A rental firm lends camera aircraft to survey and film crews. Its customers fold, carry and land them roughly, and few are trained mechanics. The firm wants a folding quadcopter kit that its own workshop can build and repair. Battery packs and cameras are kept in stock and fitted per hire.

Opening and folding must need no tools and leave no loose pieces. The aircraft must hold its arms firmly in either state. A broken arm must be replaceable without soldering. Crews fly outdoors in dry weather and need a 12 V outlet for accessories. This is a mid-priced product: cost matters, but less than downtime.

The maker is a small precision-machining shop. It does not cut carbon-fibre laminate, and at this volume it pays for moulds only where nothing else will do.

| Need | Target or limit |
|---|---|
| Volume | 200 a year |
| Rotor spacing, across the diagonal | 720 mm |
| Folded, without pack and camera | fits a case 400 × 400 × 300 mm inside |
| Mass without pack and camera | 1,450 g |
| Pack and camera together | 2.55 kg, of which the camera at the nose is up to 0.3 kg |
| Pack, existing | six cells, 22.2 V, 12 Ah, 190 × 72 mm, up to 60 mm deep, QS8 plug |
| Power at full throttle | 1,780 W |
| Rotor speed at full throttle | about 6,000 rpm, for noise |
| Thrust | at least twice the loaded weight |
| Hover, fully loaded | 25 minutes on 80% of the pack |
| Proof moment at each arm's root | 10 N m, up or down |
| Level landing, fully loaded | 1 m/s without damage |
| Folding life | 3,000 cycles |

## Design

**1. Loads that size the frame**

Without carbon, I expect an empty mass near 1.62 kg, so take-off is 1.62 + 2.55 = 4.17 kg, or 41 N. Twice that needs over 20 N a rotor. The 10 N m proof moment covers about twice the moment of full thrust. A 1 m/s landing puts ½ × 4.17 × 1² / 4 = 0.52 J into each leg.

**2. Fifteen-inch rotors, driven directly**

At 720 mm across the diagonal, neighbouring rotors stand 509 mm apart.

- A 381 mm propeller at 6,000 rpm gives 0.09 × 1.2 × 100² × 0.381⁴ = 23 N, with an assumed thrust coefficient of 0.09.
- Hovering takes about 250 W of ideal power, or 420 W at 60% overall efficiency. That is 19 A, and 9.6 Ah lasts 30 minutes.
- Ten-inch rotors need 1.5 times the power and last 20 minutes. Eighteen-inch rotors fit, but need about a fifth more torque for the same thrust, and torque is already the motor's limit.

A 380 rpm/V outrunner turns at 8,400 rpm unloaded, which leaves room to reach 6,000 under load.

**3. Arms that fold straight down**

The pivots lie 140 mm out on the diagonals, 198 mm apart along each side. Arms folded sideways reach 247 mm to the motor's rim, so two on one side would collide unless set at two levels. Arms folding up would leave the lock carrying the thrust. Folding down lets thrust push each arm against a solid stop. Folded, the aircraft stands on its motor rims, 268 mm high and about 350 mm square with the blades turned along the arms.

**4. A stop for thrust and a wedge against play**

Each arm turns on a 4 mm steel pin between two 4.5 mm cheeks.

- **Upward load:** the socket's shoulder meets the cheeks about 10 mm above the pivot, so 10 N m makes 1 kN. Each end of the pin takes 500 N on 7.4 mm² beside its thread: 68 MPa in shear. Its middle sees about 330 MPa in bending.
- **Downward load:** a 4 mm sprung bar, 12 mm inboard of the pivot, takes 830 N. Its middle, cross-drilled for the plunger, sees about 420 MPa in bending, so the bar's steel must be quenched and tempered.
- **Play:** a plain notch with 0.1 mm of play would let the motor move 0.1 × 225 / 12 = 1.9 mm. The notch therefore has a 5° wall, which the bar climbs until the shoulder is tight. Greased friction of 0.1 is worth 5.7° on each of the bar's two faces, so the wedge holds itself.
- **Wear:** the bar seats 3 mm short of its slot's end, which leaves 0.26 mm at the wall for play and wear.

A threaded sleeve would also be stiff, but relies on a customer tightening it. Here two red grips draw the bar back against 20 N, and it also catches the folded arm.

**5. Arm tubes chosen for stiffness**

The tube is 16 × 14 mm 6061-T6. From the socket's mouth, k = 3 × 69,000 × 1,331 / 198³ = 35 N/mm. With 0.17 kg at the motor it rings at 72 Hz, above the rotors' 25 to 35 Hz at idle, but too near their 67 Hz in a hover. The same tube in phenolic laminate (8 GPa) would ring at 25 Hz. Proof stress is 53 MPa at the socket's mouth. At the cross-bolt hole it is 72 MPa nominal, even if the socket carries nothing.

**6. Two thin plates instead of one**

Bent by 10 N m, a single 2 mm tab, 28 mm wide with two screw holes, would see 660 MPa. Two plates with centres 32 mm apart share the moment as 312 N of push and pull, or 7 MPa in each tab. The hinge blocks space them 30 mm apart, and most of the electrics lie between. Pockets with 0.8 mm floors save mass. The bottom and battery plates are 7075-T6, because I estimate up to 300 MPa beside their screws in a landing. The top plate is 6061-T6.

**7. A motor built round a bought stator**

The maker turns the base, bell, ring and shaft; the wound stator, magnets and bearings are bought. Torque is 0.025 N m per ampere. Full throttle draws 1,780 / 22.2 / 4 = 20 A, or 0.5 N m, against 0.4 lasting and 0.75 peak. A rotor's torque follows its thrust, so a hover needs about 0.5 / 2.2 = 0.23 N m.

Thrust pulls the shaft up against a clip under the lower bearing. Tilting at 3 rad/s loads the shaft with about 2 × 0.00031 × 628 × 3 = 1.2 N m, or 190 MPa.

Each 14 g blade pulls outward with about 0.014 × 0.09 × 628² = 500 N, so its root is held between two hub plates. Red hubs take clockwise blades and black hubs the others.

**8. Legs that give**

Hollow rubber feet soften the landing. With an estimated 22 N/mm at each foot, the peak is √(2 × 0.52 × 22,000) = 150 N. The legs lean out 22°, so this bends the printed mount with 6 N m, about 11 MPa. The pad's face is 100 mm above the ground, which leaves about 40 mm under a 60 mm pack.

**9. Pack, camera and current**

Two straps hold the pack against a foam pad on its own plate. A 0.3 kg camera 145 mm forward is balanced by sliding a pack of 2.25 kg 19 mm aft. The QS8 inlet faces aft and feeds a 125 A distribution board and four 40 A speed controllers. There is no fuse in this rail, since a blown one would drop the aircraft. Phase wires run low through the hinge, over the pivot and through the tube, with their slack in the hinge's channel. A 12 V converter on the board, good for 4 A, feeds the accessory socket.

**Making, at 200 a year**

- Body plates: routed from 2 mm sheet; inside corners of 1 mm radius or more.
- Hinge blocks and motor mounts: milled. Sockets, motor parts, pins and bars: turned, then milled or ground where needed.
- Tubes: sawn and cross-drilled in a jig.
- Leg mounts, camera shelf and inlet saddle: printed in ABS, with layers along the bending.
- Moulds: only for the twisted blades, one for each hand, and the rubber feet.

**Assembly and service**

1. Build the motors and the hinge locks. Screw the hinges to the bottom plate.
2. Put each motor on its mount and feed its leads through the tube. Bond the tube in a jig that keeps the motor seat parallel to the pivot, then fit the cross bolts.
3. Fit the arms with their pivot pins, then the legs, boards, trays and top plate.
4. Test without propellers, then fit them.

To change an arm, take off the top plate (16 screws), unplug three bullet connectors, take out one pivot screw and draw the pivot pin.

**Check against the brief**

| Target | Verdict |
|---|---|
| 720 mm spacing | met, about 722 mm |
| Folded case | met, about 350 × 350 × 268 mm |
| 1,450 g | missed: about 1,620 g, the price of aluminium plates and arms. Question to the firm: will it take 4.17 kg loaded, plus what the wider arm tubes and their fittings add, instead of 4.00, or pay for plates and tubes bought in as cut carbon, whose saving must first be worked out? |
| Pack and camera, QS8, 12 V | met for the pack and outlet: 72 mm of pack between leg mounts 81 mm apart, a QS8 inlet good for 180 A against a peak of 124 A, and 4 A at 12 V. Not shown for the camera: the firm must say which screw pattern its cameras need on the shelf |
| 1,780 W | in bursts only, to be tested: 0.5 N m a motor against 0.4 lasting. The flight controller must be set to cut back to 0.4 N m, or 16 A a motor, which still lifts 1.8 times the weight, before a winding overheats; a bench run must set the time |
| 6,000 rpm; twice the weight | to be tested; 2.2 times expected, in bursts |
| 25 minutes | to be tested; 30 expected |
| 10 N m | to be tested upward, missed downward: the stresses worked out above hold, but the round steel bar bears on the aluminium notch along two lines of 3.3 mm, at about 1,100 MPa, and will dent it. The bar needs flats where it meets the notch and its slot, and its bending worked out again with them |
| 1 m/s landing | to be tested |
| 3,000 folds | to be tested |
| Arm change without soldering | met: the motor's three leads unplug |
| No tools or loose pieces, arms held open and folded | missed when folded: the sprung bar locks both states and stays in its hinge, but folded, 0.15 mm of play at the bar's hook and slot lets each motor shake about 4 mm. The hook needs a sloped wall like the flight notch's, so that the bar draws the folded arm tight. The hook and the bar's slot must then be deepened, so that the bar wedges before it meets the end of either; how far has to be worked out, and the release tried again |
| Mid price | not costed: parts and hours must be priced for 200 a year before release |

Weak spots:

- In a hover the rotors turn at about 67 Hz, close to the arms' own frequency. Balance and the controller's notch filter matter. A chipped blade could still shake an arm until it cracks, so the tube, with its socket and motor mount, must be made wide enough to ring well above the rotors' 100 Hz at full throttle, proved by a shake test; this adds mass.
- The distribution board bears its 125 A only while the rotors speed up; its copper must be sized for that, and its heat measured in the bench run.
- Motor torque at 30 A may fall short of 0.75 N m as the stator saturates; the same run must measure it.
- Nothing is sealed against rain.
- The 5 V converter that feeds the flight controller is meant for the distribution board, but is neither drawn nor listed among the parts. It must be added before a kit is built, and so must the speed controllers' capacitors, gate drivers and processors, which are missing too.

The model that follows has neither the sloped hook, nor the wider tube, nor the bar's flats, and the bench run has still to set how long full throttle may last. No aircraft goes out on hire before all four are done; the carbon parts wait for the firm's answer.

design.py (build123d, millimetres) builds the pieces and their assembly, and ends with product, the parts list, where each made piece names the folder of its shop programs. Its other words: bodies: what moves as one, the first standing still; joins: how the copies of a body hold; joints: a tree, each at 0 in the pose drawn; stops: copies that meet at the end of a range; springs: their two ends; cables: drawn only; order: each copy with the way it comes from, and how far; show: about six seconds of the product at work; in_place: wound, tied or threaded where it sits; carries: the load of its use; yearly: how many are made in a year; spec: the ratings, loads, sizes and flows of such a product; drives: what moves each axis; tools: tool points with their payload; balances: it walks, flies, swims or balances; tolerances: datums, sizes and fits that matter, by piece. Part 1 of 2:

FILE: design.py
"""Folding quadcopter kit, 720 mm wheelbase, with its arms folded down. The nose points to +y."""
from functools import cache
from math import atan, copysign, cos, degrees, pi, radians, sin, sqrt, tan

from build123d import *


# Screws: clearance holes, tap drills, pitches and ISO 4762 heads (diameter, hexagon key)
CLEAR = {2.5: 2.9, 3: 3.4}
CLOSE = {2.5: 2.7, 3: 3.2}  # ISO 273 fine, where a screw also locates
TAP_DRILL = {2.5: 2.05, 3: 2.5}
PITCH = {2.5: 0.45, 3: 0.5}
CAP_HEAD = {2.5: (4.5, 2), 3: (5.5, 2.5)}
BUTTON_HEAD = {2.5: (4.7, 1.4, 1.5), 3: (5.7, 1.65, 2)}  # ISO 7380: diameter, height, hexagon key
NUT = {2.5: (5, 2), 3: (5.5, 2.4)}  # across flats, height
LOCK_NUT_H = 4
BREAK = 0.3  # edge break and lead-in chamfer

PLATE_T = 2
PLATE_GAP = 30
BODY_X, BODY_Y = 67.5, 113  # half width and half length of the bottom plate
END_X, CORNER_Y = 47, 97.5  # its cut corners
TOP_Y = 95
TAB_R, TAB_W = 128.5, 28
ROUTED_R = 1.1  # inside corners of routed plates
WINDOW = (52, 84)
WINDOW_HOLES = (30, 34)
DIAGONALS = (225, 315, 45, 135)
CENTRE_HOLE_D = 16
SPARE_HOLES = [(15.25, 15.25), (62, 30), (67, 67), (85, 85)]  # mirrored to all four quarters
TAIL_HOLES = [(23.5, -41), (7.5, -50.5), (7.5, -72.5), (33, -77.5), (16, -99)]  # mirrored to both sides
TAIL_SLOT, TAIL_SLOT_Y = (22.4, 11), -99  # spare, for a panel plug
TIE_SLOT, TIE_SLOTS = (12, 3), [(45.5, 5), (45.5, 73)]  # spare, for cable ties
LEAD_SLOT, LEAD_SLOT_Y = (22, 10), 72

# Lightening pockets in the undersides of the main plates: middle and size, mirrored to all four quarters
PLATE_FLOOR, LIGHTENING_R = 0.8, 4.5
TOP_POCKETS = [((47, 13), (36, 24)), ((50, 37), (30, 20)), ((17, 56), (32, 22)), ((51, 58), (32, 18)), ((29, 81), (56, 24))]
BOTTOM_POCKETS = [((45, 26), (24, 34)), ((0, 31), (38, 24)), ((21, 0), (20, 24))]

# Trays on spacers
SPACER_D, SPACER_L = 6, 10
TRAY_POST, TRAY_EAR = (28, 35), (9, 14)  # controller plate
TRAY_FRONT, TRAY_REAR, TRAY_SIDE_NOTCH, TRAY_TAIL_NOTCH = 25, -30, (22.5, 19), (13, -20)
TRAY_SLOT, TRAY_SLOT_AT = (26, 4), (-22, 18)
BATTERY_POSTS = [(26.5, -105), (33, 77.5)]
BATTERY_X, BATTERY_TAIL, BATTERY_NOSE, BATTERY_CUT = 39.5, -111, 89, 10
BATTERY_NOTCH = (12, 34)
BATTERY_WINDOW, BATTERY_WINDOW_Y = (36, 44), (-35, 15)  # lightening windows behind the pad

# The pack, 190 x 72 mm, is strapped against a pad that stands 2.3 mm over the screw heads. Each strap lies near a pair of posts, so the plate hardly bends
PAD_W, PAD_T, PAD_R = 54, 4, 3
STRAP_X, STRAP_Y, STRAP_W, STRAP_T, STRAP_SLOT = 34, (-70, 50), 20, 1.5, (24, 3)

# Camera shelf at the nose
SHELF_W, SHELF_Y, SHELF_T, SHELF_R, SHELF_EDGE = 72, (86, 178), 6, 8, 4
SHELF_BOLT, SHELF_SINK_D, SHELF_SINK = (15.25, 98), 6.2, 2.5
GIMBAL_HOLES = [(12.5, 122), (12.5, 131), (26, 137), (12.5, 153), (11.5, 165)]

# Legs
TUBE_D, TUBE_BORE, SOCKET_BORE = 16, 14, 16.1
LEG_AT, LEG_LEAN, LEG_L = (52, 80), 22, 100
LEG_FLANGE, LEG_BOLT_Y = (23, 40, 4.5), 15
LEG_SOCKET_D, LEG_SOCKET_L, LEG_BORE = 21, 19, 16.3
LEG_SEAT_D, LEG_SEAT_Y = 7.5, 9.7  # flat seats for the cross bolt's head and nut
LEG_TOP, LEG_HOLE = 3, 7  # tube end below the flange, cross hole from that end
FOOT_D, FOOT_L, FOOT_DEPTH = 21, 32, 16
FOOT_BORE, FOOT_HOLLOW_D = 15.6, 10  # the rubber is stretched over the tube, and hollow below it to take the landing

# Hinge block: x outward from the pivot, z up
PIVOT_R, PIVOT_Z, PIVOT_D = 140, 12, 4
DIHEDRAL, FOLD = 5, 90
BLOCK_W, CHANNEL_W, CHANNEL_R = 23, 14, 3.1
BLOCK_REAR, BLOCK_FOOT, NOSE_TOP, NOSE_R, CHEEK_R = -41.5, -12, 13, 5, 2.6
SHOULDER = 4.5  # pivot to the stop faces
WAIST_X, WAIST_TOP, WAIST_RELIEF = (-33, -21), 14, 1.5
REAR_NOTCH_X, REAR_NOTCH_Z = -34, (-2.5, 9)
CHEEK_WINDOW = [(-13, 2.5), (-30, 2.5), (-30, -7.5), (-21, -7.5), (-21, -2.5), (-13, -2.5)]
CHEEK_WINDOW_R, CHEEK_BEVEL = 2, 0.4
CHEEK_HOLE_D, CHEEK_HOLES, CHEEK_PIT, CHEEK_PIT_DEPTH = 2, [(0, 7), (-7.5, 0)], (-30.5, 7), 2
BLOCK_SCREW_X, BLOCK_SCREW_Y, BLOCK_THREAD = (-16.5, -37), 9.25, 6.8
BRIDGE_X, BRIDGE_Z = (-33.5, -30.5), 3.5
RUNNING = 0.04  # play taken off pins that turn or slide
PIN_THREAD = 4.8

# Arm lock. Pivot, slots, notches and guide are greased at assembly
BAR_X, BAR_Z, BAR_D, BAR_L, LOCK_TRAVEL = -9, 7, 4, 23.3, 7.5
WEDGE, LOCK_SEAT = 5, 3  # in flight the bar wedges this far short of its slot's end; the rest takes up play and wear
SLOT_W, SLOT_REAR = 4.1, -26.5
BAR_THREAD = 5.8
GRIP_D, GRIP_NECK, GRIP_L, GRIP_CONE, GRIP_FLOOR, GRIP_SINK_D = 10, 7.5, 9.5, 4, 3, 5
PLUNGER_D, PLUNGER_NOSE, TAIL_D, TAIL_L = 2.5, 3.5, 2.9, 12
COLLAR_D, COLLAR_L, PLUNGER_BODY_D, GUIDE_D = 6, 1.2, 4.2, 3
SPRING_D, SPRING_WIRE, SPRING_COILS, SPRING_FREE = 6, 0.7, 10, 25  # 9 N folded, 14 N in flight, 20 N drawn back
SPRING_L = BAR_X - BAR_D / 2 - COLLAR_L - BRIDGE_X[1]

# Arm socket: x along the arm from the pivot
TUBE_Z = 3.5  # tube axis above the pivot
SOCKET_FLOOR, SOCKET_MOUTH, SOCKET_BOLT_X = 9, 27, 16
BARREL_D, RIM_D, RIM_L, FLANGE_D, FLANGE_L, BARREL_RAMP = 18.8, 20, 1.5, 20.5, 3, 1.3
HEEL_Z, HEEL_R = -9, 1.5  # the flange's square side, which stops the folded arm
BOLT_FLATS, FLAT_L, FLAT_R = 18, 6, 3.1  # seats of the cross bolt's head and nut
SLIT_X, SLIT_W = (9.5, 22), 3
WIRE_BORE, GROMMET_D, GROMMET_BORE, GROMMET_L = 12, 12.4, 11, 4
EAR_BLANK_D, EAR_TIP, EAR_GAP, EAR_W = 34, -16, 7.2, 13.8
EAR_TOP, LIP_X = 12, -14
CAM_R, CAM_ARC, HOOK_PLAY, NOTCH_PLAY = 15.5, (150, 236), 0.1, 0.3

# Arm tube and motor mount: x of the mount from the rotor axis, z from the tube axis
ARM_L, ARM_TUBE_L = 225, 182
MOUNT_MOUTH, MOUNT_END, MOUNT_AF, MOUNT_BOLT_X = -49, -28, 20, -42
MOUNT_FLOOR = SOCKET_FLOOR + ARM_TUBE_L - ARM_L
SEAT_Z, SEAT_T, SEAT_D, SEAT_BLEND, SEAT_HOLE_D = 3, 2.5, 39, 12, 8
RIB_W, RIB_END, RIB_Z, STEP_END, STEP_SLANT = 11, 15, -2, -14.5, 4.5
STEP_Z = -MOUNT_AF / 2 * tan(radians(22.5))  # lower edge of the octagon's side
MOUNT_WINDOW_X, MOUNT_WINDOW_W, MOUNT_WINDOW_R = (-32, -21), 8, 2.6
SEAT_VENT_D, SEAT_VENT_Y = 5, 13.5

# Motor, 4008 outrunner of 380 rpm/V with 18 slots and 24 poles: z from its mounting face
KV, PACK_VOLTS, MOTOR_AMPS = 380, 22.2, 30
MOTOR_D, MOTOR_H, MOTOR_PCD = 44.4, 24, 25
BASE_D, BASE_T, BASE_HUB_D, BASE_SPOKE, BASE_VENT_R, LEAD_NOTCH_W = 40, 4, 15, 7, (10, 17.5), 8
POST_H, POST_BORE, CLIP_ROOM = 18, 7.6, (17, 1.5)
BEARING_BORE, BEARING_D, BEARING_W, INNER_RING_D = 4, 9, 4, 5.6  # 684 ZZ
GLUE_GAP, BEARING_PRESS = 0.04, 0.01  # on diameter
STATOR_D, STATOR_BORE, STATOR_Z, STATOR_H, YOKE_D, SLOTS = 40, 12, 7.5, 8, 22, 18
TOOTH_W, SHOE_T, SLOT_MOUTH = 2.4, 1.2, 1.6
COIL_R, COIL_W, COIL_HEAD = (12, 18.3), (3.9, 5.8), 1.8
RING_BORE, RING_Z, RING_H = 42.4, 6, 12
POLES, MAGNET_ARC, AIR_GAP = 24, 12, 0.3
SPIGOT_L, SPIGOT_BORE, BELL_UNDER = 3.7, 40.7, 18.5
POCKET_W = 4.55  # a pocket in the spigot's rim places each magnet
RIM_TOP, RIM_BORE, CROWN_Z, PROP_SEAT_D = 20.8, 39, 22, 21
SPOKES, SPOKE_W, SPOKE_SLOT_W, SPOKE_R = 5, 5.8, 2.2, (11.5, 19.5)
VENT_R = 1.6
SHAFT_D, SHAFT_PRESS, SHAFT_Z, PROP_PCD = 3.99, 0.02, (-0.8, 28), 15  # the shaft slides through its bearings
SHAFT_COLLAR, COLLAR_SEAT_D = (6, 1), 7  # the bell is pressed down to this collar
WAVE_GAP, WAVE_FREE, WAVE_T, WAVES, WAVE_TURNS = 0.7, 1.2, 0.12, 2.5, 3  # a wave washer under it preloads both bearings
WASHER_T, CLIP_D, CLIP_T, CLIP_GROOVE_D, CLIP_GROOVE_W = 0.5, 7, 0.6, 3.2, 0.7  # DIN 6799 3.2
CLIP_Z = CLIP_ROOM[1] - WASHER_T - CLIP_T
SHAFT_COLLAR_Z = (POST_H + WAVE_GAP, POST_H + WAVE_GAP + SHAFT_COLLAR[1])

# Propeller, 15 x 5.5 inch
PROP_D, PROP_PITCH, BLADE_PIVOT = 381, 140, 25
HUB_T, HUB_D, HUB_END_D, HUB_PILOT_D, HUB_BLEND = 3, 22, 10.5, 4.1, 10
CAP_W, CAP_END_D, CAP_BEVEL, CAP_SINK = 8, 10, 0.8, (6, 1)
ROOT_D, ROOT_T, ROOT_BORE, BLADE_EDGE, ROOT_TWIST = 19, 4.5, 5.2, 0.8, 20
BLADE_WASHER = (5.3, 10, 1)
BUSH_D, BUSH_BORE, BUSH_SHORT = 5, 3.1, 0.4  # shorter than the stack, so the lock nut sets the blade's friction
HUB_GAP = ROOT_T + 2 * BLADE_WASHER[2]
BLADE_L = PROP_D / 2 - BLADE_PIVOT
# Distance from the pivot, leading edge, trailing edge, thickness, share of the twist, share of the camber
BLADE_NECK = [(2, 8.5, -8.5, 4.1, 0, 0), (7, 8.8, -8.8, 4.1, 0, 0), (12, 10, -10.2, 4, 0.2, 0.2), (17, 13.2, -14, 3.8, 0.6, 0.5),
              (22, 16, -19.5, 3.6, 0.9, 0.8), (27, 16.5, -21.5, 3.5, 1, 0.9)]
BLADE_TIP, BLADE_TIP_R, BLADE_STATIONS = (7, -8.5, 1.4), 3.5, 9
BLADE_SWING = (-112, 128)
ROTOR_POSE, BLADE_POSE = (0.5, -3, -2, 2), (0, 0, 0, 0, 0, -8, 8, 0)
HANDS = (1, -1, 1, -1)  # 1 turns anticlockwise seen from above

# Speed controller: the phase end points to +y
ESC_AT, ESC_BOARD, BOARD_T, BOARD_R = (45.5, 29), (24, 48), 1.6, 1.5
TAPE_T, SLEEVE_T, UNDER_BOARD = 1, 0.5, 1.8
PHASE_X, FET_Y, FET = (-7.5, 0, 7.5), (2.5, 10.5), (5, 6, 1)
SPREADER, SPREADER_Y, GAP_PAD_T = (24, 18, 1.5), 6.5, 0.5
SLEEVE_Y, SLEEVE_STEP_Y, CAN_H, BULLET_Y = (-18.5, 18.3), (-9, -3), 7.9, 18.5
BULLET_D, BULLET_L = 4.5, 12.5
ESC_PAD = (7, -21.2)
TIE_Y, TIE_HOLE_D, TIE_W, TIE_T, TIE_HEAD = 17, 4, 2.5, 1, (5, 4.7, 3.6)
ESC_Z = TAPE_T + SLEEVE_T + UNDER_BOARD

# Distribution board, flight controller and connectors
PDB_W, PDB_R, PDB_POST, PDB_Z = 54, 3, 23.5, 3
PDB_ESC_X, PDB_ESC_Y, PDB_PACK_PAD, PDB_AUX_PAD, PDB_LINK_Y = 23.5, (2.6, 7.8), (6.5, -22), (-15.5, -24), 26
CONTROLLER = (38, 44, 10)
PLUG_PITCH, PLUG_T, PLUG_L, PLUG_DEPTH, PLUG_GRIP = 1.25, 3.2, 5.7, 3.5, 0.02  # JST GH
LINK_SOCKET = (10.75, 4.25, 4.05)  # JST GH SM06B
LINK_WAYS, PULSE_WAYS, PULSE_Y = 6, 2, ESC_AT[1] + ESC_PAD[1]
SPARE_SOCKETS = [(-7, 10), (9, 6)]  # place and ways, for a satellite receiver with compass and for a gimbal
ANTENNA, ANTENNA_Y, ANTENNA_EXIT = (8, 40, 1), 150, (0, 8)
INLET_W, INLET_H, INLET_L, INLET_WALL, INLET_PIN_X, INLET_PIN_D = 30, 14, 42, 1, 7, 8  # QS8 plug; its mouth lies at the tail's edge
INLET_WAIST, INLET_WAIST_Y = (28, 12.4, 12), -91
SADDLE_WALL, SADDLE_FOOT, SADDLE_BOLT_X, SADDLE_PLAY = 2.5, (25, 3.5), 20.5, 0.2
AUX_CONVERTER = (16, 10, 4)
AUX_PLUG = (10.2, 12.4, 5.2)  # XT30
AUX_PLUG_AT = (BATTERY_NOTCH[0] / 2 - BATTERY_X, -(BATTERY_NOTCH[1] + AUX_PLUG[1]) / 2)  # its mouth opens forward into the battery plate's left notch
CLAMP_Y, CLAMP_REACH, CLAMP_W, CLAMP_T = -48, 9, 8, 1  # a P-clip takes the accessory lead's pull off its pads
CLAMP_BOLT = (PDB_AUX_PAD[0] - CLAMP_REACH, CLAMP_Y)
PHASE_WIRE, ESC_WIRE, PACK_WIRE, SIGNAL_WIRE, LINK_WIRE, AUX_WIRE, COAX = 2.2, 3.2, 6.5, 1.6, 1.2, 4.6, 1.2

# Folded, it stands on the rims of its motors. DECK is the top of the bottom plate.
DROOP = FOLD - DIHEDRAL
DECK = (ARM_L + MOTOR_D / 2) * sin(radians(DROOP)) - (TUBE_Z + SEAT_Z + RING_Z) * cos(radians(DROOP)) - PIVOT_Z

ON_FLOOR = (Align.CENTER, Align.CENTER, Align.MIN)
HANGING = (Align.CENTER, Align.CENTER, Align.MAX)
ALONG_X, ALONG_Y = (0, 90, 0), (90, 0, 0)


def sides(*points):
    """The points and their mirror images across the length of the body."""
    return [(side * x, y) for x, y in points for side in (-1, 1)]


def quarters(*points):
    return [(x, end * y) for x, y in sides(*points) for end in (-1, 1)]


def turned_by(angle, x, y):
    return x * cos(radians(angle)) - y * sin(radians(angle)), x * sin(radians(angle)) + y * cos(radians(angle))


def across(place, y):
    """Two places, y to each side of the given one, with their z pointing outward."""
    return [place * Rot(turn, 0, 0) * Pos(0, 0, y) for turn in (-90, 90)]


def outline(*corners):
    """A polygon of corners (x, y), or (x, y, radius) where they are rounded, given anticlockwise."""
    with BuildSketch() as sketch:
        Polygon(*[corner[:2] for corner in corners], align=None)
        for x, y, radius in (corner for corner in corners if len(corner) == 3):
            fillet(sketch.vertices().sort_by_distance((x, y, 0))[0], radius)
    return sketch.sketch


def ring(bore, outside, height):
    with BuildPart() as part:
        Cylinder(outside / 2, height, align=ON_FLOOR)
        Cylinder(bore / 2, height, align=ON_FLOOR, mode=Mode.SUBTRACT)
    return part.part


def tapped(d, depth):
    """What drill and tap take out of a blind hole that runs down from z = 0."""
    core, drilled = TAP_DRILL[d] / 2, depth + 2 * PITCH[d]
    with BuildPart() as hole:
        revolve(Plane.XZ * outline((0, 0), (0, -drilled - core * tan(radians(20))), (core, -drilled), (core, -depth), (d / 2, -depth), (d / 2, 0)), Axis.Z)
    return hole.part


def hinge_holes():
    return [turned_by(angle, PIVOT_R + x, y) for angle in DIAGONALS for x in BLOCK_SCREW_X for y in (-BLOCK_SCREW_Y, BLOCK_SCREW_Y)]


def leg_holes():
    return quarters((LEG_AT[0], LEG_AT[1] - LEG_BOLT_Y), (LEG_AT[0], LEG_AT[1] + LEG_BOLT_Y))


def tie_holes():
    reach = ESC_BOARD[0] / 2 + SLEEVE_T + TIE_T / 2
    return quarters((ESC_AT[0] - reach, ESC_AT[1] + TIE_Y), (ESC_AT[0] + reach, ESC_AT[1] + TIE_Y))


def motor_holes():
    return [turned_by(angle, MOTOR_PCD / 2, 0) for angle in DIAGONALS]


def deck_outline(*end):
    """The outline that both main plates share: straight sides, four diagonal tabs, and the given corners of an end."""
    step = TAB_W / sqrt(2)
    quarter = [(BODY_X, BODY_X - step, ROUTED_R), turned_by(45, TAB_R, -TAB_W / 2), turned_by(45, TAB_R, TAB_W / 2), (BODY_X, BODY_X + step, ROUTED_R), *end]
    half = quarter + [(-x, y, *r) for x, y, *r in reversed(quarter)]
    return outline(*half, *[(-x, -y, *r) for x, y, *r in half])


def plate_pockets(pockets):
    with BuildSketch() as sketch:
        for middle, size in pockets:
            with Locations(*sorted(set(quarters(middle)))):
                RectangleRounded(*size, LIGHTENING_R)
    return sketch.sketch


# ---------------------------------------------------------------- body

def make_bottom_plate():
    with BuildPart() as plate:
        extrude(deck_outline((BODY_X, CORNER_Y), (END_X, BODY_Y)), PLATE_T)
        with BuildSketch():
            Circle(CENTRE_HOLE_D / 2)
            with Locations((0, LEAD_SLOT_Y)):
                SlotOverall(*LEAD_SLOT)
            with Locations(*quarters(*TIE_SLOTS)):
                SlotOverall(*TIE_SLOT)
            with Locations((0, TAIL_SLOT_Y)):
                RectangleRounded(*TAIL_SLOT, 3)
            with Locations(*hinge_holes()):
                Circle(CLOSE[2.5] / 2)
            with Locations(CLAMP_BOLT, *leg_holes(), *quarters(TRAY_POST, (PDB_POST, PDB_POST), *SPARE_HOLES), *sides(SHELF_BOLT, (SADDLE_BOLT_X, INLET_WAIST_Y), *BATTERY_POSTS, *TAIL_HOLES)):
                Circle(CLEAR[3] / 2)
            with Locations(*tie_holes()):
                Circle(TIE_HOLE_D / 2)
        extrude(amount=PLATE_T, mode=Mode.SUBTRACT)
        extrude(plate_pockets(BOTTOM_POCKETS), PLATE_T - PLATE_FLOOR, mode=Mode.SUBTRACT)
    return plate.part


def make_top_plate():
    corner = 2 * BODY_X + TAB_W / sqrt(2) - TOP_Y
    with BuildPart() as plate:
        extrude(deck_outline((corner, TOP_Y)), PLATE_T)
        with BuildSketch():
            RectangleRounded(*WINDOW, 2)
            with Locations(*hinge_holes(), *quarters(WINDOW_HOLES)):
                Circle(CLEAR[2.5] / 2)
        extrude(amount=PLATE_T, mode=Mode.SUBTRACT)
        extrude(plate_pockets(TOP_POCKETS), PLATE_T - PLATE_FLOOR, mode=Mode.SUBTRACT)
    return plate.part


def make_controller_plate():
    x, y = TRAY_POST[0] + TRAY_EAR[0] / 2, TRAY_POST[1] + TRAY_EAR[1] / 2
    ear, (side_x, side_y), (tail_x, tail_y) = x - TRAY_EAR[0] - 1, TRAY_SIDE_NOTCH, TRAY_TAIL_NOTCH
    with BuildPart() as plate:
        extrude(outline((x, -y, 4), (x, -side_y, 1), (side_x, -side_y, 2), (side_x, side_y, 2), (x, side_y, 1), (x, y, 4), (ear, y, 4), (ear, TRAY_FRONT, 2),
                        (-ear, TRAY_FRONT, 2), (-ear, y, 4), (-x, y, 4), (-x, -y, 4), (-ear, -y, 4), (-ear, TRAY_REAR, 2), (-tail_x, TRAY_REAR, 1),
                        (-tail_x, tail_y, 2), (tail_x, tail_y, 2), (tail_x, TRAY_REAR, 1), (ear, TRAY_REAR, 2), (ear, -y, 4)), PLATE_T)
        with BuildSketch():
            with Locations((0, TRAY_SLOT_AT[1]), Location((TRAY_SLOT_AT[0], 0), 90)):
                SlotOverall(*TRAY_SLOT)
            with Locations(*quarters(TRAY_POST)):
                Circle(CLEAR[3] / 2)
        extrude(amount=PLATE_T, mode=Mode.SUBTRACT)
    return plate.part


def make_battery_plate():
    inner, notch = BATTERY_X - BATTERY_NOTCH[0], BATTERY_NOTCH[1] / 2
    right = [(BATTERY_X - BATTERY_CUT, BATTERY_TAIL, 3), (BATTERY_X, BATTERY_TAIL + BATTERY_CUT, 3), (BATTERY_X, -notch, 2), (inner, -notch, 2),
             (inner, notch, 2), (BATTERY_X, notch, 2), (BATTERY_X, BATTERY_NOSE, 5)]
    with BuildPart() as plate:
        extrude(outline(*right, *[(-x, y, r) for x, y, r in reversed(right)]), PLATE_T)
        with BuildSketch():
            with Locations(*sides(*[(STRAP_X, y) for y in STRAP_Y])):
                SlotOverall(*STRAP_SLOT, rotation=90)
            with Locations(*[(0, y) for y in BATTERY_WINDOW_Y]):
                RectangleRounded(*BATTERY_WINDOW, LIGHTENING_R)
            with Locations(*sides(*BATTERY_POSTS)):
                Circle(CLEAR[3] / 2)
        extrude(amount=PLATE_T, mode=Mode.SUBTRACT)
    return plate.part


def make_battery_pad():
    with BuildPart() as pad:
        with BuildSketch():
            RectangleRounded(PAD_W, STRAP_Y[1] - STRAP_Y[0] + STRAP_W + 4 * PAD_R, PAD_R)
        extrude(amount=PAD_T)
    return pad.part


def make_battery_strap():
    with BuildPart() as strap:
        with BuildSketch(Plane.XZ):
            with Locations((0, (PLATE_T - PAD_T) / 2)):
                RectangleRounded(2 * STRAP_X + STRAP_T, PLATE_T + PAD_T + 2 * STRAP_T, STRAP_T + BREAK)
                RectangleRounded(2 * STRAP_X - STRAP_T, PLATE_T + PAD_T, BREAK, mode=Mode.SUBTRACT)
        extrude(amount=STRAP_W / 2, both=True)
    return strap.part


def make_camera_shelf():
    with BuildPart() as shelf:
        with BuildSketch():
            with Locations((0, sum(SHELF_Y) / 2)):
                RectangleRounded(SHELF_W, SHELF_Y[1] - SHELF_Y[0], SHELF_R)
        extrude(amount=SHELF_T)
        fillet(shelf.edges().group_by(Axis.Z)[-1], SHELF_EDGE)
        with Locations(*[(x, y, SHELF_T) for x, y in sides(SHELF_BOLT)]):
            CounterBoreHole(CLEAR[3] / 2, SHELF_SINK_D / 2, SHELF_SINK)
        with Locations(*sides(*GIMBAL_HOLES)):
            Hole(CLEAR[3] / 2)
    return shelf.part


LEG_AXIS = Pos(0, 0, -LEG_FLANGE[2]) * Rot(0, -LEG_LEAN, 0)  # in the mount, whose top face is z = 0


def make_leg_mount():
    with BuildPart() as mount:
        with Locations(LEG_AXIS * Pos(0, 0, -LEG_SOCKET_L)):
            Cylinder(LEG_SOCKET_D / 2, LEG_SOCKET_L + LEG_SOCKET_D / 2, align=ON_FLOOR)
        split(bisect_by=Plane.XY.offset(-LEG_FLANGE[2]), keep=Keep.BOTTOM)
        with BuildSketch():
            RectangleRounded(*LEG_FLANGE[:2], 3)
        extrude(amount=-LEG_FLANGE[2])
        with Locations(LEG_AXIS * Pos(0, 0, -LEG_TOP)):
            Cylinder(LEG_BORE / 2, LEG_SOCKET_L, align=HANGING, mode=Mode.SUBTRACT)
        with Locations(LEG_AXIS * Pos(0, 0, -LEG_TOP - LEG_HOLE)):
            Cylinder(CLEAR[3] / 2, LEG_SOCKET_D + 1, rotation=ALONG_Y, mode=Mode.SUBTRACT)
        with Locations(*across(LEG_AXIS * Pos(0, 0, -LEG_TOP - LEG_HOLE), LEG_SEAT_Y)):
            Cylinder(LEG_SEAT_D / 2, LEG_SOCKET_D / 2 - LEG_SEAT_Y + BREAK, align=ON_FLOOR, mode=Mode.SUBTRACT)
        with Locations((0, -LEG_BOLT_Y), (0, LEG_BOLT_Y)):
            Hole(CLEAR[3] / 2, LEG_FLANGE[2])
    return mount.part


def make_leg_tube():
    with BuildPart() as tube:
        Cylinder(TUBE_D / 2, LEG_L, align=HANGING)
        Hole(TUBE_BORE / 2)
        with Locations((0, 0, -LEG_HOLE)):
            Cylinder(CLEAR[3] / 2, TUBE_D + 1, rotation=ALONG_Y, mode=Mode.SUBTRACT)
    return tube.part


def make_foot():
    """The tube's end stands on z = 0."""
    r, tip, hollow = FOOT_D / 2, FOOT_DEPTH - FOOT_L, FOOT_HOLLOW_D / 2
    with BuildPart() as foot:
        with BuildSketch(Plane.XZ):
            with BuildLine():
                Polyline((hollow, tip + r), (hollow, 0), (FOOT_BORE / 2, 0), (FOOT_BORE / 2, FOOT_DEPTH - 0.5), (FOOT_BORE / 2 + 0.5, FOOT_DEPTH), (r, FOOT_DEPTH), (r, tip + r))
                RadiusArc((r, tip + r), (0, tip), r)
                Line((0, tip), (0, tip + r - hollow))
                RadiusArc((hollow, tip + r), (0, tip + r - hollow), hollow)
            make_face()
        revolve(axis=Axis.Z)
    return foot.part


# ---------------------------------------------------------------- hinge

def cheek_outline():
    """Seen from the side. The nose's front stops the arm when it is up, its underside when it is down."""
    top, bottom, (waist_rear, waist_front), slope = PLATE_GAP - PIVOT_Z, -PIVOT_Z, WAIST_X, tan(radians(DIHEDRAL))
    face = SHOULDER / cos(radians(DIHEDRAL))
    return outline((*turned_by(DIHEDRAL, SHOULDER, -SHOULDER), NOSE_R), (face - NOSE_TOP * slope, NOSE_TOP, 2), (BLOCK_FOOT, NOSE_TOP, CHEEK_R), (BLOCK_FOOT, top),
                   (waist_front, top), (waist_front, WAIST_TOP, CHEEK_R), (waist_rear, WAIST_TOP, CHEEK_R), (waist_rear, top), (BLOCK_REAR, top),
                   (BLOCK_REAR, REAR_NOTCH_Z[1]), (REAR_NOTCH_X, REAR_NOTCH_Z[1], CHEEK_R), (REAR_NOTCH_X, REAR_NOTCH_Z[0], CHEEK_R), (BLOCK_REAR, REAR_NOTCH_Z[0]),
                   (BLOCK_REAR, bottom), (waist_rear, bottom), (waist_rear + 2, bottom + WAIST_RELIEF, CHEEK_R), (waist_front - 2, bottom + WAIST_RELIEF, CHEEK_R),
                   (waist_front, bottom), (BLOCK_FOOT, bottom), (BLOCK_FOOT, BLOCK_FOOT * slope - face, CHEEK_R))


def cheek_window():
    return outline(*[(x, z, CHEEK_WINDOW_R) for x, z in CHEEK_WINDOW])


def lock_slot():
    with BuildSketch() as sketch:
        with Locations(((SLOT_REAR + BAR_X + BAR_D / 2) / 2, BAR_Z)):
            SlotOverall(BAR_X + BAR_D / 2 - SLOT_REAR, SLOT_W)
    return sketch.sketch


def channel_outline():
    """Seen from above: the rooms in front of the bridge and behind it."""
    y, (rear, front) = CHANNEL_W / 2, BRIDGE_X
    with BuildSketch() as sketch:
        add(outline((front, y, CHANNEL_R), (front, -y, CHANNEL_R), (3 * SHOULDER, -y), (3 * SHOULDER, y)))
        add(outline((rear, -y, CHANNEL_R), (rear, y, CHANNEL_R), (BLOCK_REAR - 2 * SHOULDER, y), (BLOCK_REAR - 2 * SHOULDER, -y)))
    return sketch.sketch


def make_hinge_block():
    with BuildPart() as block:
        extrude(Plane.XZ * cheek_outline(), BLOCK_W / 2, both=True)
        extrude(Plane.XZ * cheek_window(), BLOCK_W / 2, both=True, mode=Mode.SUBTRACT)
        chamfer(block.edges().group_by(Axis.Y)[0] + block.edges().group_by(Axis.Y)[-1], CHEEK_BEVEL)
        extrude(Plane.XZ * lock_slot(), BLOCK_W / 2, both=True, mode=Mode.SUBTRACT)
        extrude(channel_outline(), PLATE_GAP, both=True, mode=Mode.SUBTRACT)
        with Locations((BLOCK_REAR / 2, 0, BRIDGE_Z)):
            Box(-BLOCK_REAR, CHANNEL_W, PLATE_GAP, align=HANGING, mode=Mode.SUBTRACT)
        Cylinder(PIVOT_D / 2, BLOCK_W, rotation=ALONG_Y, mode=Mode.SUBTRACT)
        with Locations(*[(x, 0, z) for x, z in CHEEK_HOLES]):
            Cylinder(CHEEK_HOLE_D / 2, BLOCK_W, rotation=ALONG_Y, mode=Mode.SUBTRACT)
        with Locations(*across(Pos(CHEEK_PIT[0], 0, CHEEK_PIT[1]), BLOCK_W / 2)):
            Hole(CHEEK_HOLE_D / 2, CHEEK_PIT_DEPTH)
        with Locations((sum(BRIDGE_X) / 2, 0, BAR_Z)):
            Cylinder(GUIDE_D / 2, 2 * (BRIDGE_X[1] - BRIDGE_X[0]), rotation=ALONG_X, mode=Mode.SUBTRACT)
        for z, turn in ((PLATE_GAP - PIVOT_Z, 0), (-PIVOT_Z, 180)):
            with Locations(*[Location((x, y, z), (turn, 0, 0)) for x in BLOCK_SCREW_X for y in (-BLOCK_SCREW_Y, BLOCK_SCREW_Y)]):
                add(tapped(2.5, BLOCK_THREAD), mode=Mode.SUBTRACT)
    return block.part


def wedge_z(x):
    """The flight notch's lower wall, which the bar touches at its seat."""
    return BAR_Z - BAR_D / 2 / cos(radians(WEDGE)) + (x - BAR_X + LOCK_SEAT) * tan(radians(WEDGE))


def ear_outline():
    """Seen from the side: the upper lip, the notch that locks the arm for flight, the cam, and the hook that locks it folded.
    The notch is a self-locking wedge: the spring drives the bar up it until the socket's shoulder is tight against the block."""
    half, end, upper = BAR_D / 2 + HOOK_PLAY, BAR_X + NOTCH_PLAY, BAR_Z + BAR_D / 2 + NOTCH_PLAY
    folded, lower, mouth = turned_by(FOLD, end, BAR_Z), wedge_z(end), -sqrt(CAM_R ** 2 - wedge_z(-CAM_R) ** 2)
    wall = folded[0] - half
    cam_top, hook, heel = (mouth, wedge_z(mouth)), (wall, -sqrt(CAM_R ** 2 - wall ** 2)), (folded[0], folded[1] + half)
    root = [turned_by(DIHEDRAL, SHOULDER, z) for z in (HEEL_Z, TUBE_Z + FLANGE_D / 2)]
    with BuildSketch() as level:
        with BuildLine():
            Polyline(heel, *root, (LIP_X, EAR_TOP), (LIP_X, upper), (end, upper))
            ThreePointArc((end, upper), (end + (upper - lower) / 2, (upper + lower) / 2), (end, lower))
            Line((end, lower), cam_top)
            ThreePointArc(cam_top, (-CAM_R, 0), hook)
            Line(hook, (wall, folded[1]))
            RadiusArc((wall, folded[1]), heel, half)
        make_face()
        for corner, radius in ((hook, 0.5), ((LIP_X, EAR_TOP), 1.5), (cam_top, 0.5)):
            fillet(level.vertices().sort_by_distance((*corner, 0))[0], radius)
    return level.sketch.rotate(Axis.Z, -DIHEDRAL)


def flange_outline():
    """Seen along the arm: round above, with a square heel below."""
    r = FLANGE_D / 2
    with BuildSketch() as sketch:
        with BuildLine():
            Polyline((-r, TUBE_Z), (-r, HEEL_Z), (r, HEEL_Z), (r, TUBE_Z))
            ThreePointArc((r, TUBE_Z), (0, TUBE_Z + r), (-r, TUBE_Z))
        make_face()
        fillet(sketch.vertices().group_by(Axis.Y)[0], HEEL_R)
    return sketch.sketch


def bolt_flats():
    """Seen from the side: what the cutter takes off the barrel above and below."""
    with BuildSketch() as sketch:
        with Locations(*[(SOCKET_BOLT_X, TUBE_Z + side * (BOLT_FLATS / 2 + 2 * FLAT_R)) for side in (-1, 1)]):
            RectangleRounded(FLAT_L + 2 * FLAT_R, 4 * FLAT_R, FLAT_R)
    return sketch.sketch


def barrel_profile():
    """Corners (x, radius) of the socket's outside, from its mouth to its flange."""
    rim, flange = SOCKET_MOUTH - RIM_L, SHOULDER + FLANGE_L
    return [(SOCKET_MOUTH, RIM_D / 2 - BREAK), (SOCKET_MOUTH - BREAK, RIM_D / 2), (rim, RIM_D / 2), (rim - BARREL_RAMP, BARREL_D / 2),
            (flange + BARREL_RAMP, BARREL_D / 2), (flange, FLANGE_D / 2 - BREAK)]


def socket_bore_profile():
    return [(SOCKET_MOUTH, SOCKET_BORE / 2 + 0.5), (SOCKET_MOUTH - 0.5, SOCKET_BORE / 2), (SOCKET_FLOOR, SOCKET_BORE / 2), (SOCKET_FLOOR, WIRE_BORE / 2), (SHOULDER, WIRE_BORE / 2)]


def make_arm_socket():
    level, axis = Plane.XY.offset(TUBE_Z), Axis((0, 0, TUBE_Z), (1, 0, 0))
    with BuildPart() as socket:
        extrude(Plane.XZ * ear_outline(), EAR_W / 2, both=True)
        Box(2 * EAR_BLANK_D, EAR_GAP, 2 * EAR_BLANK_D, mode=Mode.SUBTRACT)
        extrude(Plane.YZ.offset(SHOULDER) * flange_outline(), FLANGE_L)
        revolve(level * outline(*barrel_profile(), (SHOULDER + FLANGE_L, 0), (SOCKET_MOUTH, 0)), axis)
        revolve(level * outline(*socket_bore_profile(), (SHOULDER, 0), (SOCKET_MOUTH, 0)), axis, mode=Mode.SUBTRACT)
        for y in (-EAR_W / 2, EAR_W / 2):
            lead_in = Rot(0, -CAM_ARC[1], 0) * outline((CAM_R - BREAK, y), (CAM_R + BREAK, y), (CAM_R + BREAK, y - copysign(2 * BREAK, y)))
            revolve(lead_in, Axis.Y, CAM_ARC[1] - CAM_ARC[0], mode=Mode.SUBTRACT)
        with Locations(*across(Pos(0, 0, 0), EAR_W / 2)):
            CounterSinkHole(PIVOT_D / 2, PIVOT_D / 2 + BREAK, EAR_W / 2, 90)
        extrude(Plane.XZ * bolt_flats(), FLANGE_D, both=True, mode=Mode.SUBTRACT)
        with BuildSketch(Plane.XZ):
            with Locations((sum(SLIT_X) / 2, TUBE_Z)):
                SlotOverall(SLIT_X[1] - SLIT_X[0], SLIT_W)
        extrude(amount=FLANGE_D, both=True, mode=Mode.SUBTRACT)
        with Locations((SOCKET_BOLT_X, 0, TUBE_Z)):
            Cylinder(CLOSE[2.5] / 2, FLANGE_D, mode=Mode.SUBTRACT)
    return socket.part


def tapped_pin(d, length, thread):
    """A pin along z about its middle, with an M2.5 thread in each end."""
    with BuildPart() as pin:
        Cylinder(d / 2, length)
        chamfer(pin.edges().filter_by(GeomType.CIRCLE), BREAK)
        with Locations((0, 0, length / 2), Location((0, 0, -length / 2), (180, 0, 0))):
            add(tapped(2.5, thread), mode=Mode.SUBTRACT)
    return pin.part


def make_pivot_pin():
    return tapped_pin(PIVOT_D - RUNNING, BLOCK_W, PIN_THREAD)


def make_lock_bar():
    with BuildPart() as bar:
        add(tapped_pin(BAR_D, BAR_L, BAR_THREAD))
        Cylinder(PLUNGER_D / 2, 2 * BAR_D, rotation=ALONG_X, mode=Mode.SUBTRACT)
    return bar.part


def plunger_profile():
    """Corners (radius, z) from the nose, which the spring holds in the bar, to the tail. The body's end is the lock's rear stop."""
    nose, stop = (PLUNGER_D - RUNNING) / 2, COLLAR_L + SPRING_L - LOCK_TRAVEL
    return [(nose - BREAK, -PLUNGER_NOSE), (nose, BREAK - PLUNGER_NOSE), (nose, 0), (COLLAR_D / 2, 0), (COLLAR_D / 2, COLLAR_L), (PLUNGER_BODY_D / 2, COLLAR_L),
            (PLUNGER_BODY_D / 2, stop), (TAIL_D / 2, stop), (TAIL_D / 2, stop + TAIL_L - BREAK), (TAIL_D / 2 - BREAK, stop + TAIL_L)]


def make_lock_plunger():
    profile = plunger_profile()
    with BuildPart() as plunger:
        revolve(Plane.XZ * outline((0, profile[0][1]), *profile, (0, profile[-1][1])), Axis.Z)
    return plunger.part


def make_lock_spring():
    return ring(SPRING_D - 2 * SPRING_WIRE, SPRING_D, SPRING_L)


def grip_profile():
    return [(GRIP_NECK / 2, 0), (GRIP_D / 2, GRIP_CONE), (GRIP_D / 2, GRIP_L - 0.5), (GRIP_D / 2 - 0.5, GRIP_L)]


def make_lock_grip():
    with BuildPart() as grip:
        revolve(Plane.XZ * outline((0, 0), *grip_profile(), (0, GRIP_L)), Axis.Z)
        with Locations((0, 0, GRIP_L)):
            CounterBoreHole(CLEAR[2.5] / 2, GRIP_SINK_D / 2, GRIP_L - GRIP_FLOOR)
    return grip.part


# ---------------------------------------------------------------- arm

def make_arm_tube():
    # Both ends are bonded with epoxy, and cure in a jig that holds the motor's seat parallel to the pivot; the cross bolts are a second hold
    with BuildPart() as tube:
        with BuildSketch(Plane.YZ):
            Circle(TUBE_D / 2)
            Circle(TUBE_BORE / 2, mode=Mode.SUBTRACT)
        extrude(amount=ARM_TUBE_L)
        with Locations((SOCKET_BOLT_X - SOCKET_FLOOR, 0, 0)):
            Hole(CLOSE[2.5] / 2)
        with Locations((ARM_L + MOUNT_BOLT_X - SOCKET_FLOOR, 0, 0)):
            Cylinder(CLOSE[3] / 2, TUBE_D + 1, rotation=ALONG_Y, mode=Mode.SUBTRACT)
    return tube.part


def mount_octagon():
    with BuildSketch(Plane.YZ.offset(MOUNT_MOUTH)) as sketch:
        RegularPolygon(MOUNT_AF / 2, 8, major_radius=False, rotation=22.5)
    return sketch.sketch


def seat_outline():
    """The motor's seat and its neck, seen from above."""
    with BuildSketch() as sketch:
        Circle(SEAT_D / 2)
        with Locations((MOUNT_END / 2, 0)):
            Rectangle(-MOUNT_END, MOUNT_AF)
        fillet(sketch.vertices().filter_by_position(Axis.X, MOUNT_END + 1, 0), SEAT_BLEND)
    return sketch.sketch


def rib_outline():
    half = [(MOUNT_END, -MOUNT_AF / 2), (STEP_END - STEP_SLANT, -MOUNT_AF / 2), (STEP_END, -RIB_W / 2, 3.1), (RIB_END, -RIB_W / 2, 4)]
    return outline(*half, *[(x, -y, *r) for x, y, *r in reversed(half)])


def step_outline():
    half = [(MOUNT_END, -MOUNT_AF / 2), (STEP_END - STEP_SLANT, -MOUNT_AF / 2), (STEP_END, -RIB_W / 2)]
    return outline(*half, *[(x, -y) for x, y in reversed(half)])


def mount_window():
    (start, end), y = MOUNT_WINDOW_X, MOUNT_WINDOW_W / 2
    return outline(*[(*corner, MOUNT_WINDOW_R) for corner in ((start, -y), (end, -y), (end, y), (start, y))])


def make_motor_mount():
    with BuildPart() as mount:
        extrude(mount_octagon(), MOUNT_END - MOUNT_MOUTH)
        extrude(Plane.XY.offset(SEAT_Z) * seat_outline(), -SEAT_T)
        extrude(Plane.XY.offset(RIB_Z) * rib_outline(), SEAT_Z - SEAT_T - RIB_Z)
        extrude(Plane.XY.offset(STEP_Z) * step_outline(), SEAT_Z - SEAT_T - STEP_Z)
        with Locations(Location((MOUNT_MOUTH, 0, 0), (0, -90, 0))):
            CounterSinkHole(SOCKET_BORE / 2, SOCKET_BORE / 2 + BREAK, MOUNT_FLOOR - MOUNT_MOUTH, 90)
            Hole(WIRE_BORE / 2, MOUNT_FLOOR + GROMMET_L - MOUNT_MOUTH)
        extrude(mount_window(), MOUNT_AF, both=True, mode=Mode.SUBTRACT)
        with Locations((MOUNT_BOLT_X, 0, 0)):
            Cylinder(CLOSE[3] / 2, MOUNT_AF, rotation=ALONG_Y, mode=Mode.SUBTRACT)
        Hole(SEAT_HOLE_D / 2)
        with Locations(*motor_holes()):
            Hole(CLEAR[3] / 2)
        with Locations((0, -SEAT_VENT_Y), (0, SEAT_VENT_Y)):
            Hole(SEAT_VENT_D / 2)
    return mount.part


# ---------------------------------------------------------------- motor

def vents(count, radii, spoke, first):
    """Windows between radial spokes; the first spoke lies at the given angle."""
    with BuildSketch() as sketch:
        Circle(radii[1])
        Circle(radii[0], mode=Mode.SUBTRACT)
        with PolarLocations(radii[1], count, first):
            Rectangle(2 * radii[1], spoke, mode=Mode.SUBTRACT)
        fillet([v for v in sketch.vertices() if abs(v.Y) > 1e-6], VENT_R)
    return sketch.sketch


def base_vents():
    """Three cooling windows, and a fourth that opens to the rim for the leads."""
    with BuildSketch() as sketch:
        add(vents(4, BASE_VENT_R, BASE_SPOKE, 45))
        with Locations((-BASE_D / 2, 0)):
            Rectangle(BASE_D / 2 - BASE_VENT_R[0], LEAD_NOTCH_W)
    return sketch.sketch


def base_profile():
    """Corners (radius, z) from the mounting face to the top of the stator post."""
    post = (STATOR_BORE - GLUE_GAP) / 2
    return [(BASE_D / 2 - BREAK, 0), (BASE_D / 2, BREAK), (BASE_D / 2, BASE_T), (BASE_HUB_D / 2, BASE_T), (BASE_HUB_D / 2, STATOR_Z), (post, STATOR_Z),
            (post, POST_H - BREAK), (post - BREAK, POST_H)]


def base_bores():
    """The upper and the lower bearing seat, each from its mouth inward."""
    seat, clip_r, low = (BEARING_D - BEARING_PRESS) / 2, CLIP_ROOM[0] / 2, CLIP_ROOM[1]
    return ([(seat + BREAK, POST_H), (seat, POST_H - BREAK), (seat, POST_H - BEARING_W), (POST_BORE / 2, POST_H - BEARING_W)],
            [(clip_r, 0), (clip_r, low), (seat + BREAK, low), (seat, low + BREAK), (seat, low + BEARING_W), (POST_BORE / 2, low + BEARING_W)])


def make_motor_base():
    upper, lower = base_bores()
    with BuildPart() as base:
        revolve(Plane.XZ * outline(*base_profile(), *upper, *reversed(lower)), Axis.Z)
        extrude(base_vents(), BASE_T, mode=Mode.SUBTRACT)
        with Locations(*motor_holes()):
            Hole(3 / 2)
    return base.part


def make_stator_core():
    with BuildPart() as core:
        with BuildSketch():
            Circle(STATOR_D / 2)
            Circle(STATOR_D / 2 - SHOE_T, mode=Mode.SUBTRACT)
            with PolarLocations(STATOR_D / 2, SLOTS, 180 / SLOTS):
                Rectangle(4 * SHOE_T, SLOT_MOUTH, mode=Mode.SUBTRACT)
            with PolarLocations(STATOR_D / 4, SLOTS):
                Rectangle(STATOR_D / 2 - SHOE_T, TOOTH_W)
            Circle(YOKE_D / 2)
            Circle(STATOR_BORE / 2, mode=Mode.SUBTRACT)
        extrude(amount=STATOR_H)
    return core.part


def make_stator_winding():
    """A coil on each tooth, and the ring of links between them below."""
    with BuildPart() as coil:
        for r, width in zip(COIL_R, COIL_W):
            with BuildSketch(Plane.YZ.offset(r)):
                with Locations((0, STATOR_H / 2)):
                    RectangleRounded(width, STATOR_H + 2 * COIL_HEAD, COIL_HEAD)
        loft()
        Box(STATOR_D, TOOTH_W, STATOR_H, align=ON_FLOOR, mode=Mode.SUBTRACT)
    with BuildPart() as winding:
        with PolarLocations(0, SLOTS):
            add(coil.part)
        with Locations((0, 0, -COIL_HEAD - 0.4)):
            add(ring(YOKE_D, 2 * COIL_R[0] + 3, COIL_HEAD))
    return winding.part


def bell_profile():
    """Corners (radius, z) from the spigot over the rim and the spokes to the propeller's seat."""
    spigot, top = (RING_BORE - GLUE_GAP) / 2, RING_Z + RING_H
    return [(spigot - BREAK, top - SPIGOT_L), (spigot, top - SPIGOT_L + BREAK), (spigot, top), (MOTOR_D / 2, top), (MOTOR_D / 2, RIM_TOP - 0.8),
            (MOTOR_D / 2 - 0.8, RIM_TOP), (RIM_BORE / 2, RIM_TOP), (PROP_SEAT_D / 2 + 1, CROWN_Z), (PROP_SEAT_D / 2, MOTOR_H)]

def bell_vents():
    """Five windows, and a slot along each spoke."""
    with BuildSketch() as sketch:
        add(vents(SPOKES, SPOKE_R, SPOKE_W, 90))
        with PolarLocations(sum(SPOKE_R) / 2, SPOKES, 90):
            SlotOverall(SPOKE_R[1] - SPOKE_R[0], SPOKE_SLOT_W)
    return sketch.sketch


def pocket_angles():
    return [MAGNET_ARC / 2 + k * 360 / POLES for k in range(POLES)]


def bell_bore():
    """Corners (radius, z) from the spigot's end over the recess and the collar's seat into the shaft's hole."""
    lip, bore, seat = RING_Z + RING_H - SPIGOT_L, (SHAFT_D - SHAFT_PRESS) / 2, SHAFT_COLLAR_Z[1]
    return [(SPIGOT_BORE / 2, lip), (SPIGOT_BORE / 2, BELL_UNDER), (COLLAR_SEAT_D / 2, BELL_UNDER), (COLLAR_SEAT_D / 2, seat), (bore + BREAK, seat), (bore, seat + BREAK), (bore, MOTOR_H)]


def hub_holes():
    return [(0, -PROP_PCD / 2), (0, PROP_PCD / 2)]


def bell_holes():
    return hub_holes() + [(y, x) for x, y in hub_holes()]


def make_motor_bell():
    with BuildPart() as bell:
        revolve(Plane.XZ * outline(*bell_profile(), *reversed(bell_bore())), Axis.Z)
        with Locations((0, 0, STATOR_Z + STATOR_H)):
            with PolarLocations(RING_BORE / 2, POLES, pocket_angles()[0]):
                Box(POCKET_W, POCKET_W, SPIGOT_L, align=HANGING, mode=Mode.SUBTRACT)
        extrude(bell_vents(), MOTOR_H, mode=Mode.SUBTRACT)
        with Locations(*bell_holes()):
            Hole(2.5 / 2)
    return bell.part


def make_flux_ring():
    # The glued rotor is balanced to G2.5 with putty inside this ring
    return ring(RING_BORE, MOTOR_D, RING_H)


def make_magnet():
    inside, outside = STATOR_D / 2 + AIR_GAP, (RING_BORE - GLUE_GAP) / 2
    with BuildPart() as magnet:
        revolve(Plane.XZ * outline((inside, 0), (outside, 0), (outside, STATOR_H), (inside, STATOR_H)), Axis.Z, MAGNET_ARC)
    return magnet.part


def make_motor_shaft():
    with BuildPart() as shaft:
        with Locations((0, 0, SHAFT_Z[0])):
            Cylinder(SHAFT_D / 2, SHAFT_Z[1] - SHAFT_Z[0], align=ON_FLOOR)
        chamfer(shaft.edges().filter_by(GeomType.CIRCLE), BREAK)
        with Locations((0, 0, SHAFT_COLLAR_Z[0])):
            Cylinder(SHAFT_COLLAR[0] / 2, SHAFT_COLLAR[1], align=ON_FLOOR)
        with Locations((0, 0, CLIP_Z)):
            add(ring(CLIP_GROOVE_D, 2 * SHAFT_D, CLIP_GROOVE_W), mode=Mode.SUBTRACT)
    return shaft.part


def make_bearing_outer_ring():
    with BuildPart() as outer:
        add(ring(POST_BORE, BEARING_D, BEARING_W))
        with Locations((0, 0, BREAK)):
            add(ring(INNER_RING_D + 0.1, POST_BORE, BEARING_W - 2 * BREAK))
    return outer.part


def make_bearing_inner_ring():
    return ring(BEARING_BORE, INNER_RING_D, BEARING_W)


def make_shaft_washer():
    return ring(BEARING_BORE + 0.1, INNER_RING_D + 0.4, WASHER_T)


def make_wave_washer():
    """One strip, wound crest to crest."""
    pitch, halves, steps = (WAVE_GAP + 0.1) / WAVE_TURNS, round(2 * WAVES), 6
    levels = [min(k // halves, WAVE_TURNS - 1) * pitch + k % 2 * (pitch - WAVE_T - 0.01) for k in range(halves * WAVE_TURNS + 1)]
    heights = [a + (b - a) * (1 - cos(pi * k / steps)) / 2 for a, b in zip(levels, levels[1:]) for k in range(steps)] + levels[-1:]
    rims = [Edge.make_spline([Vector(*turned_by(360 * k / (halves * steps), d / 2, 0), z) for k, z in enumerate(heights)], parameters=list(range(len(heights))))
            for d in (BEARING_BORE + 0.1, INNER_RING_D + 0.4)]
    with BuildPart() as washer:
        extrude(Face.make_surface_from_curves(*rims), WAVE_T, dir=(0, 0, 1))
    return washer.part


def make_shaft_clip():
    with BuildPart() as clip:
        add(ring(CLIP_GROOVE_D, CLIP_D, CLIP_T))
        with Locations((CLIP_D / 2, 0, 0)):
            Box(CLIP_D, 0.85 * CLIP_GROOVE_D, CLIP_T, align=ON_FLOOR, mode=Mode.SUBTRACT)
    return clip.part


# ---------------------------------------------------------------- propeller

def blade_pivots():
    return [(BLADE_PIVOT, 0), (-BLADE_PIVOT, 0)]


def hub_outline():
    with BuildSketch() as sketch:
        SlotCenterToCenter(2 * BLADE_PIVOT, HUB_END_D)
        Circle(HUB_D / 2)
        fillet([v for v in sketch.vertices() if abs(v.X) < HUB_D / 2 and abs(v.Y) > 1], HUB_BLEND)
    return sketch.sketch


def make_hub_plate():
    with BuildPart() as plate:
        extrude(hub_outline(), HUB_T)
        Hole(HUB_PILOT_D / 2)
        with Locations(*hub_holes()):
            Hole(CLEAR[2.5] / 2)
        with Locations(*blade_pivots()):
            Hole(BUSH_BORE / 2)
    return plate.part


def cap_outline():
    with BuildSketch() as sketch:
        Rectangle(2 * BLADE_PIVOT, CAP_W)
        with Locations(*blade_pivots()):
            Circle(CAP_END_D / 2)
        fillet([v for v in sketch.vertices() if abs(v.X) < BLADE_PIVOT and abs(v.Y) > 1], HUB_BLEND)
    return sketch.sketch


def make_hub_cap():
    with BuildPart() as cap:
        extrude(cap_outline(), HUB_T)
        chamfer(cap.edges().group_by(Axis.Z)[-1], CAP_BEVEL)
        with Locations(*[(x, y, HUB_T) for x, y in blade_pivots()]):
            CounterBoreHole(BUSH_BORE / 2, CAP_SINK[0] / 2, CAP_SINK[1])
    return cap.part


def make_blade_bush():
    return ring(BUSH_BORE, BUSH_D, HUB_GAP - BUSH_SHORT)


def blade_slope(x, share=1):
    """Rise of the chord toward the leading edge: a constant pitch, eased toward the root."""
    return tan(radians(share * min(ROOT_TWIST, degrees(atan(PROP_PITCH / (2 * pi * (BLADE_PIVOT + x)))))))


def blade_rows():
    """The stations of the tapered part, in the form of the neck's."""
    start, *sizes, _, camber = BLADE_NECK[-1]
    shares = [k / (BLADE_STATIONS - 1) for k in range(BLADE_STATIONS)]
    return [(start + (BLADE_L - start) * s, *(a + (b - a) * s for a, b in zip(sizes, BLADE_TIP)), 1, camber) for s in shares]


def blade_section(hand, x, lead, trail, thick, twist, camber):
    """An aerofoil with a nearly flat underside and a narrow land at each edge."""
    skins = []
    for side in (1, -1):
        points = []
        for k in range(9):
            s = (k / 8) ** 2
            y, bulge = lead + (trail - lead) * s, (thick - BLADE_EDGE) / 2 * 2.6 * sqrt(s) * (1 - s)
            points.append(Vector(x, hand * y, y * blade_slope(x, twist) + side * BLADE_EDGE / 2 + (side + camber) * bulge))
        skins.append(Edge.make_spline(points, parameters=list(range(9))))
    top, under = skins
    return Face(Wire([top, Edge.make_line(top @ 1, under @ 1), under, Edge.make_line(under @ 0, top @ 0)]))


def tip_corners(hand):
    """Seen from above: what is taken off to round the tip."""
    (x, *edges), tip = blade_rows()[-2][:3], BLADE_TIP[:2]
    (low, high), (tip_low, tip_high) = (sorted(hand * (y + copysign(0.1, y)) for y in pair) for pair in (edges, tip))
    with BuildSketch() as sketch:
        with Locations((BLADE_L, 0)):
            Rectangle(4 * BLADE_TIP_R, 2 * ROOT_D)
        add(outline((x, low), (BLADE_L + 0.1, tip_low, BLADE_TIP_R), (BLADE_L + 0.1, tip_high, BLADE_TIP_R), (x, high)), mode=Mode.SUBTRACT)
    return sketch.sketch


@cache
def blade(hand):
    with BuildPart() as part:
        loft([blade_section(hand, *row) for row in BLADE_NECK])
        loft([blade_section(hand, *row) for row in blade_rows()])
        extrude(tip_corners(hand), ROOT_T, both=True, mode=Mode.SUBTRACT)
        Cylinder(ROOT_D / 2, ROOT_T)
        Hole(ROOT_BORE / 2)
    return part.part


def make_blade_ccw():
    return blade(1)


def make_blade_cw():
    return blade(-1)


# ---------------------------------------------------------------- electrics

def make_speed_controller_board():
    with BuildPart() as board:
        with BuildSketch():
            RectangleRounded(*ESC_BOARD, BOARD_R)
        extrude(amount=BOARD_T)
    return board.part


def make_power_transistor():
    with BuildPart() as fet:
        Box(*FET, align=ON_FLOOR)
    return fet.part


def make_gap_pad():
    with BuildPart() as pad:
        Box(SPREADER[0] - 2, SPREADER[1] - 2, GAP_PAD_T, align=ON_FLOOR)
    return pad.part


def make_heat_spreader():
    with BuildPart() as spreader:
        with BuildSketch():
            RectangleRounded(*SPREADER[:2], BOARD_R)
        extrude(amount=SPREADER[2])
    return spreader.part


SPREADER_Z = BOARD_T + FET[2] + GAP_PAD_T
SLEEVE_TOP = SPREADER_Z + SPREADER[2]


def sleeve_section(y, top, wall):
    x = ESC_BOARD[0] / 2 + wall
    corners = [(x - 1.5, -UNDER_BOARD - wall), (x, -wall / 2), (x, top + wall), (-x, top + wall), (-x, -wall / 2), (1.5 - x, -UNDER_BOARD - wall)]
    return Plane.XZ.offset(-y) * outline(*corners)


def make_sleeve():
    stations = list(zip((SLEEVE_Y[0], *SLEEVE_STEP_Y, SLEEVE_Y[1]), (BOARD_T + CAN_H, BOARD_T + CAN_H, SLEEVE_TOP, SLEEVE_TOP)))
    with BuildPart() as sleeve:
        loft([sleeve_section(y, top, SLEEVE_T) for y, top in stations], ruled=True)
        loft([sleeve_section(y, top, 0) for y, top in stations], ruled=True, mode=Mode.SUBTRACT)
        Box(*ESC_BOARD, BOARD_T, align=ON_FLOOR, mode=Mode.SUBTRACT)
    return sleeve.part


def make_bullet_connector():
    with BuildPart() as bullet:
        with Locations((0, BULLET_L / 2, BULLET_D / 2)):
            Cylinder(BULLET_D / 2, BULLET_L, rotation=ALONG_Y)
        with Locations((0, BULLET_L / 5, 0)):
            Box(BULLET_D - 1, 2 * BULLET_L / 5, 1, align=ON_FLOOR)
    return bullet.part


def make_mounting_tape(width, length):
    with BuildPart() as tape:
        Box(width, length, TAPE_T, align=ON_FLOOR)
    return tape.part


def make_cable_tie():
    """Drawn tight round a speed controller and the plate under it; z = 0 is the deck."""
    x, top = ESC_BOARD[0] / 2 + SLEEVE_T, ESC_Z + SLEEVE_TOP + SLEEVE_T
    with BuildPart() as tie:
        with BuildSketch(Plane.XZ):
            with Locations((0, (top - PLATE_T) / 2)):
                RectangleRounded(2 * (x + TIE_T), top + PLATE_T + 2 * TIE_T, TIE_T)
                Rectangle(2 * x, top + PLATE_T, mode=Mode.SUBTRACT)
        extrude(amount=TIE_W / 2, both=True)
        with Locations((0, 0, -PLATE_T)):
            Box(*TIE_HEAD, align=HANGING)
    return tie.part


def make_cable_clamp():
    """Its bolt stands at the origin."""
    r = AUX_WIRE / 2 + CLAMP_T
    with BuildPart() as clamp:
        with BuildSketch(Plane.XZ):
            with Locations((CLAMP_REACH, r)):
                Circle(r)
            with Locations((-CLAMP_W / 2, 0)):
                Rectangle(CLAMP_REACH + CLAMP_W / 2, 2 * CLAMP_T, align=Align.MIN)
            with Locations((CLAMP_REACH, r)):
                Circle(AUX_WIRE / 2, mode=Mode.SUBTRACT)
        extrude(amount=CLAMP_W / 2, both=True)
        Hole(CLEAR[3] / 2)
    return clamp.part
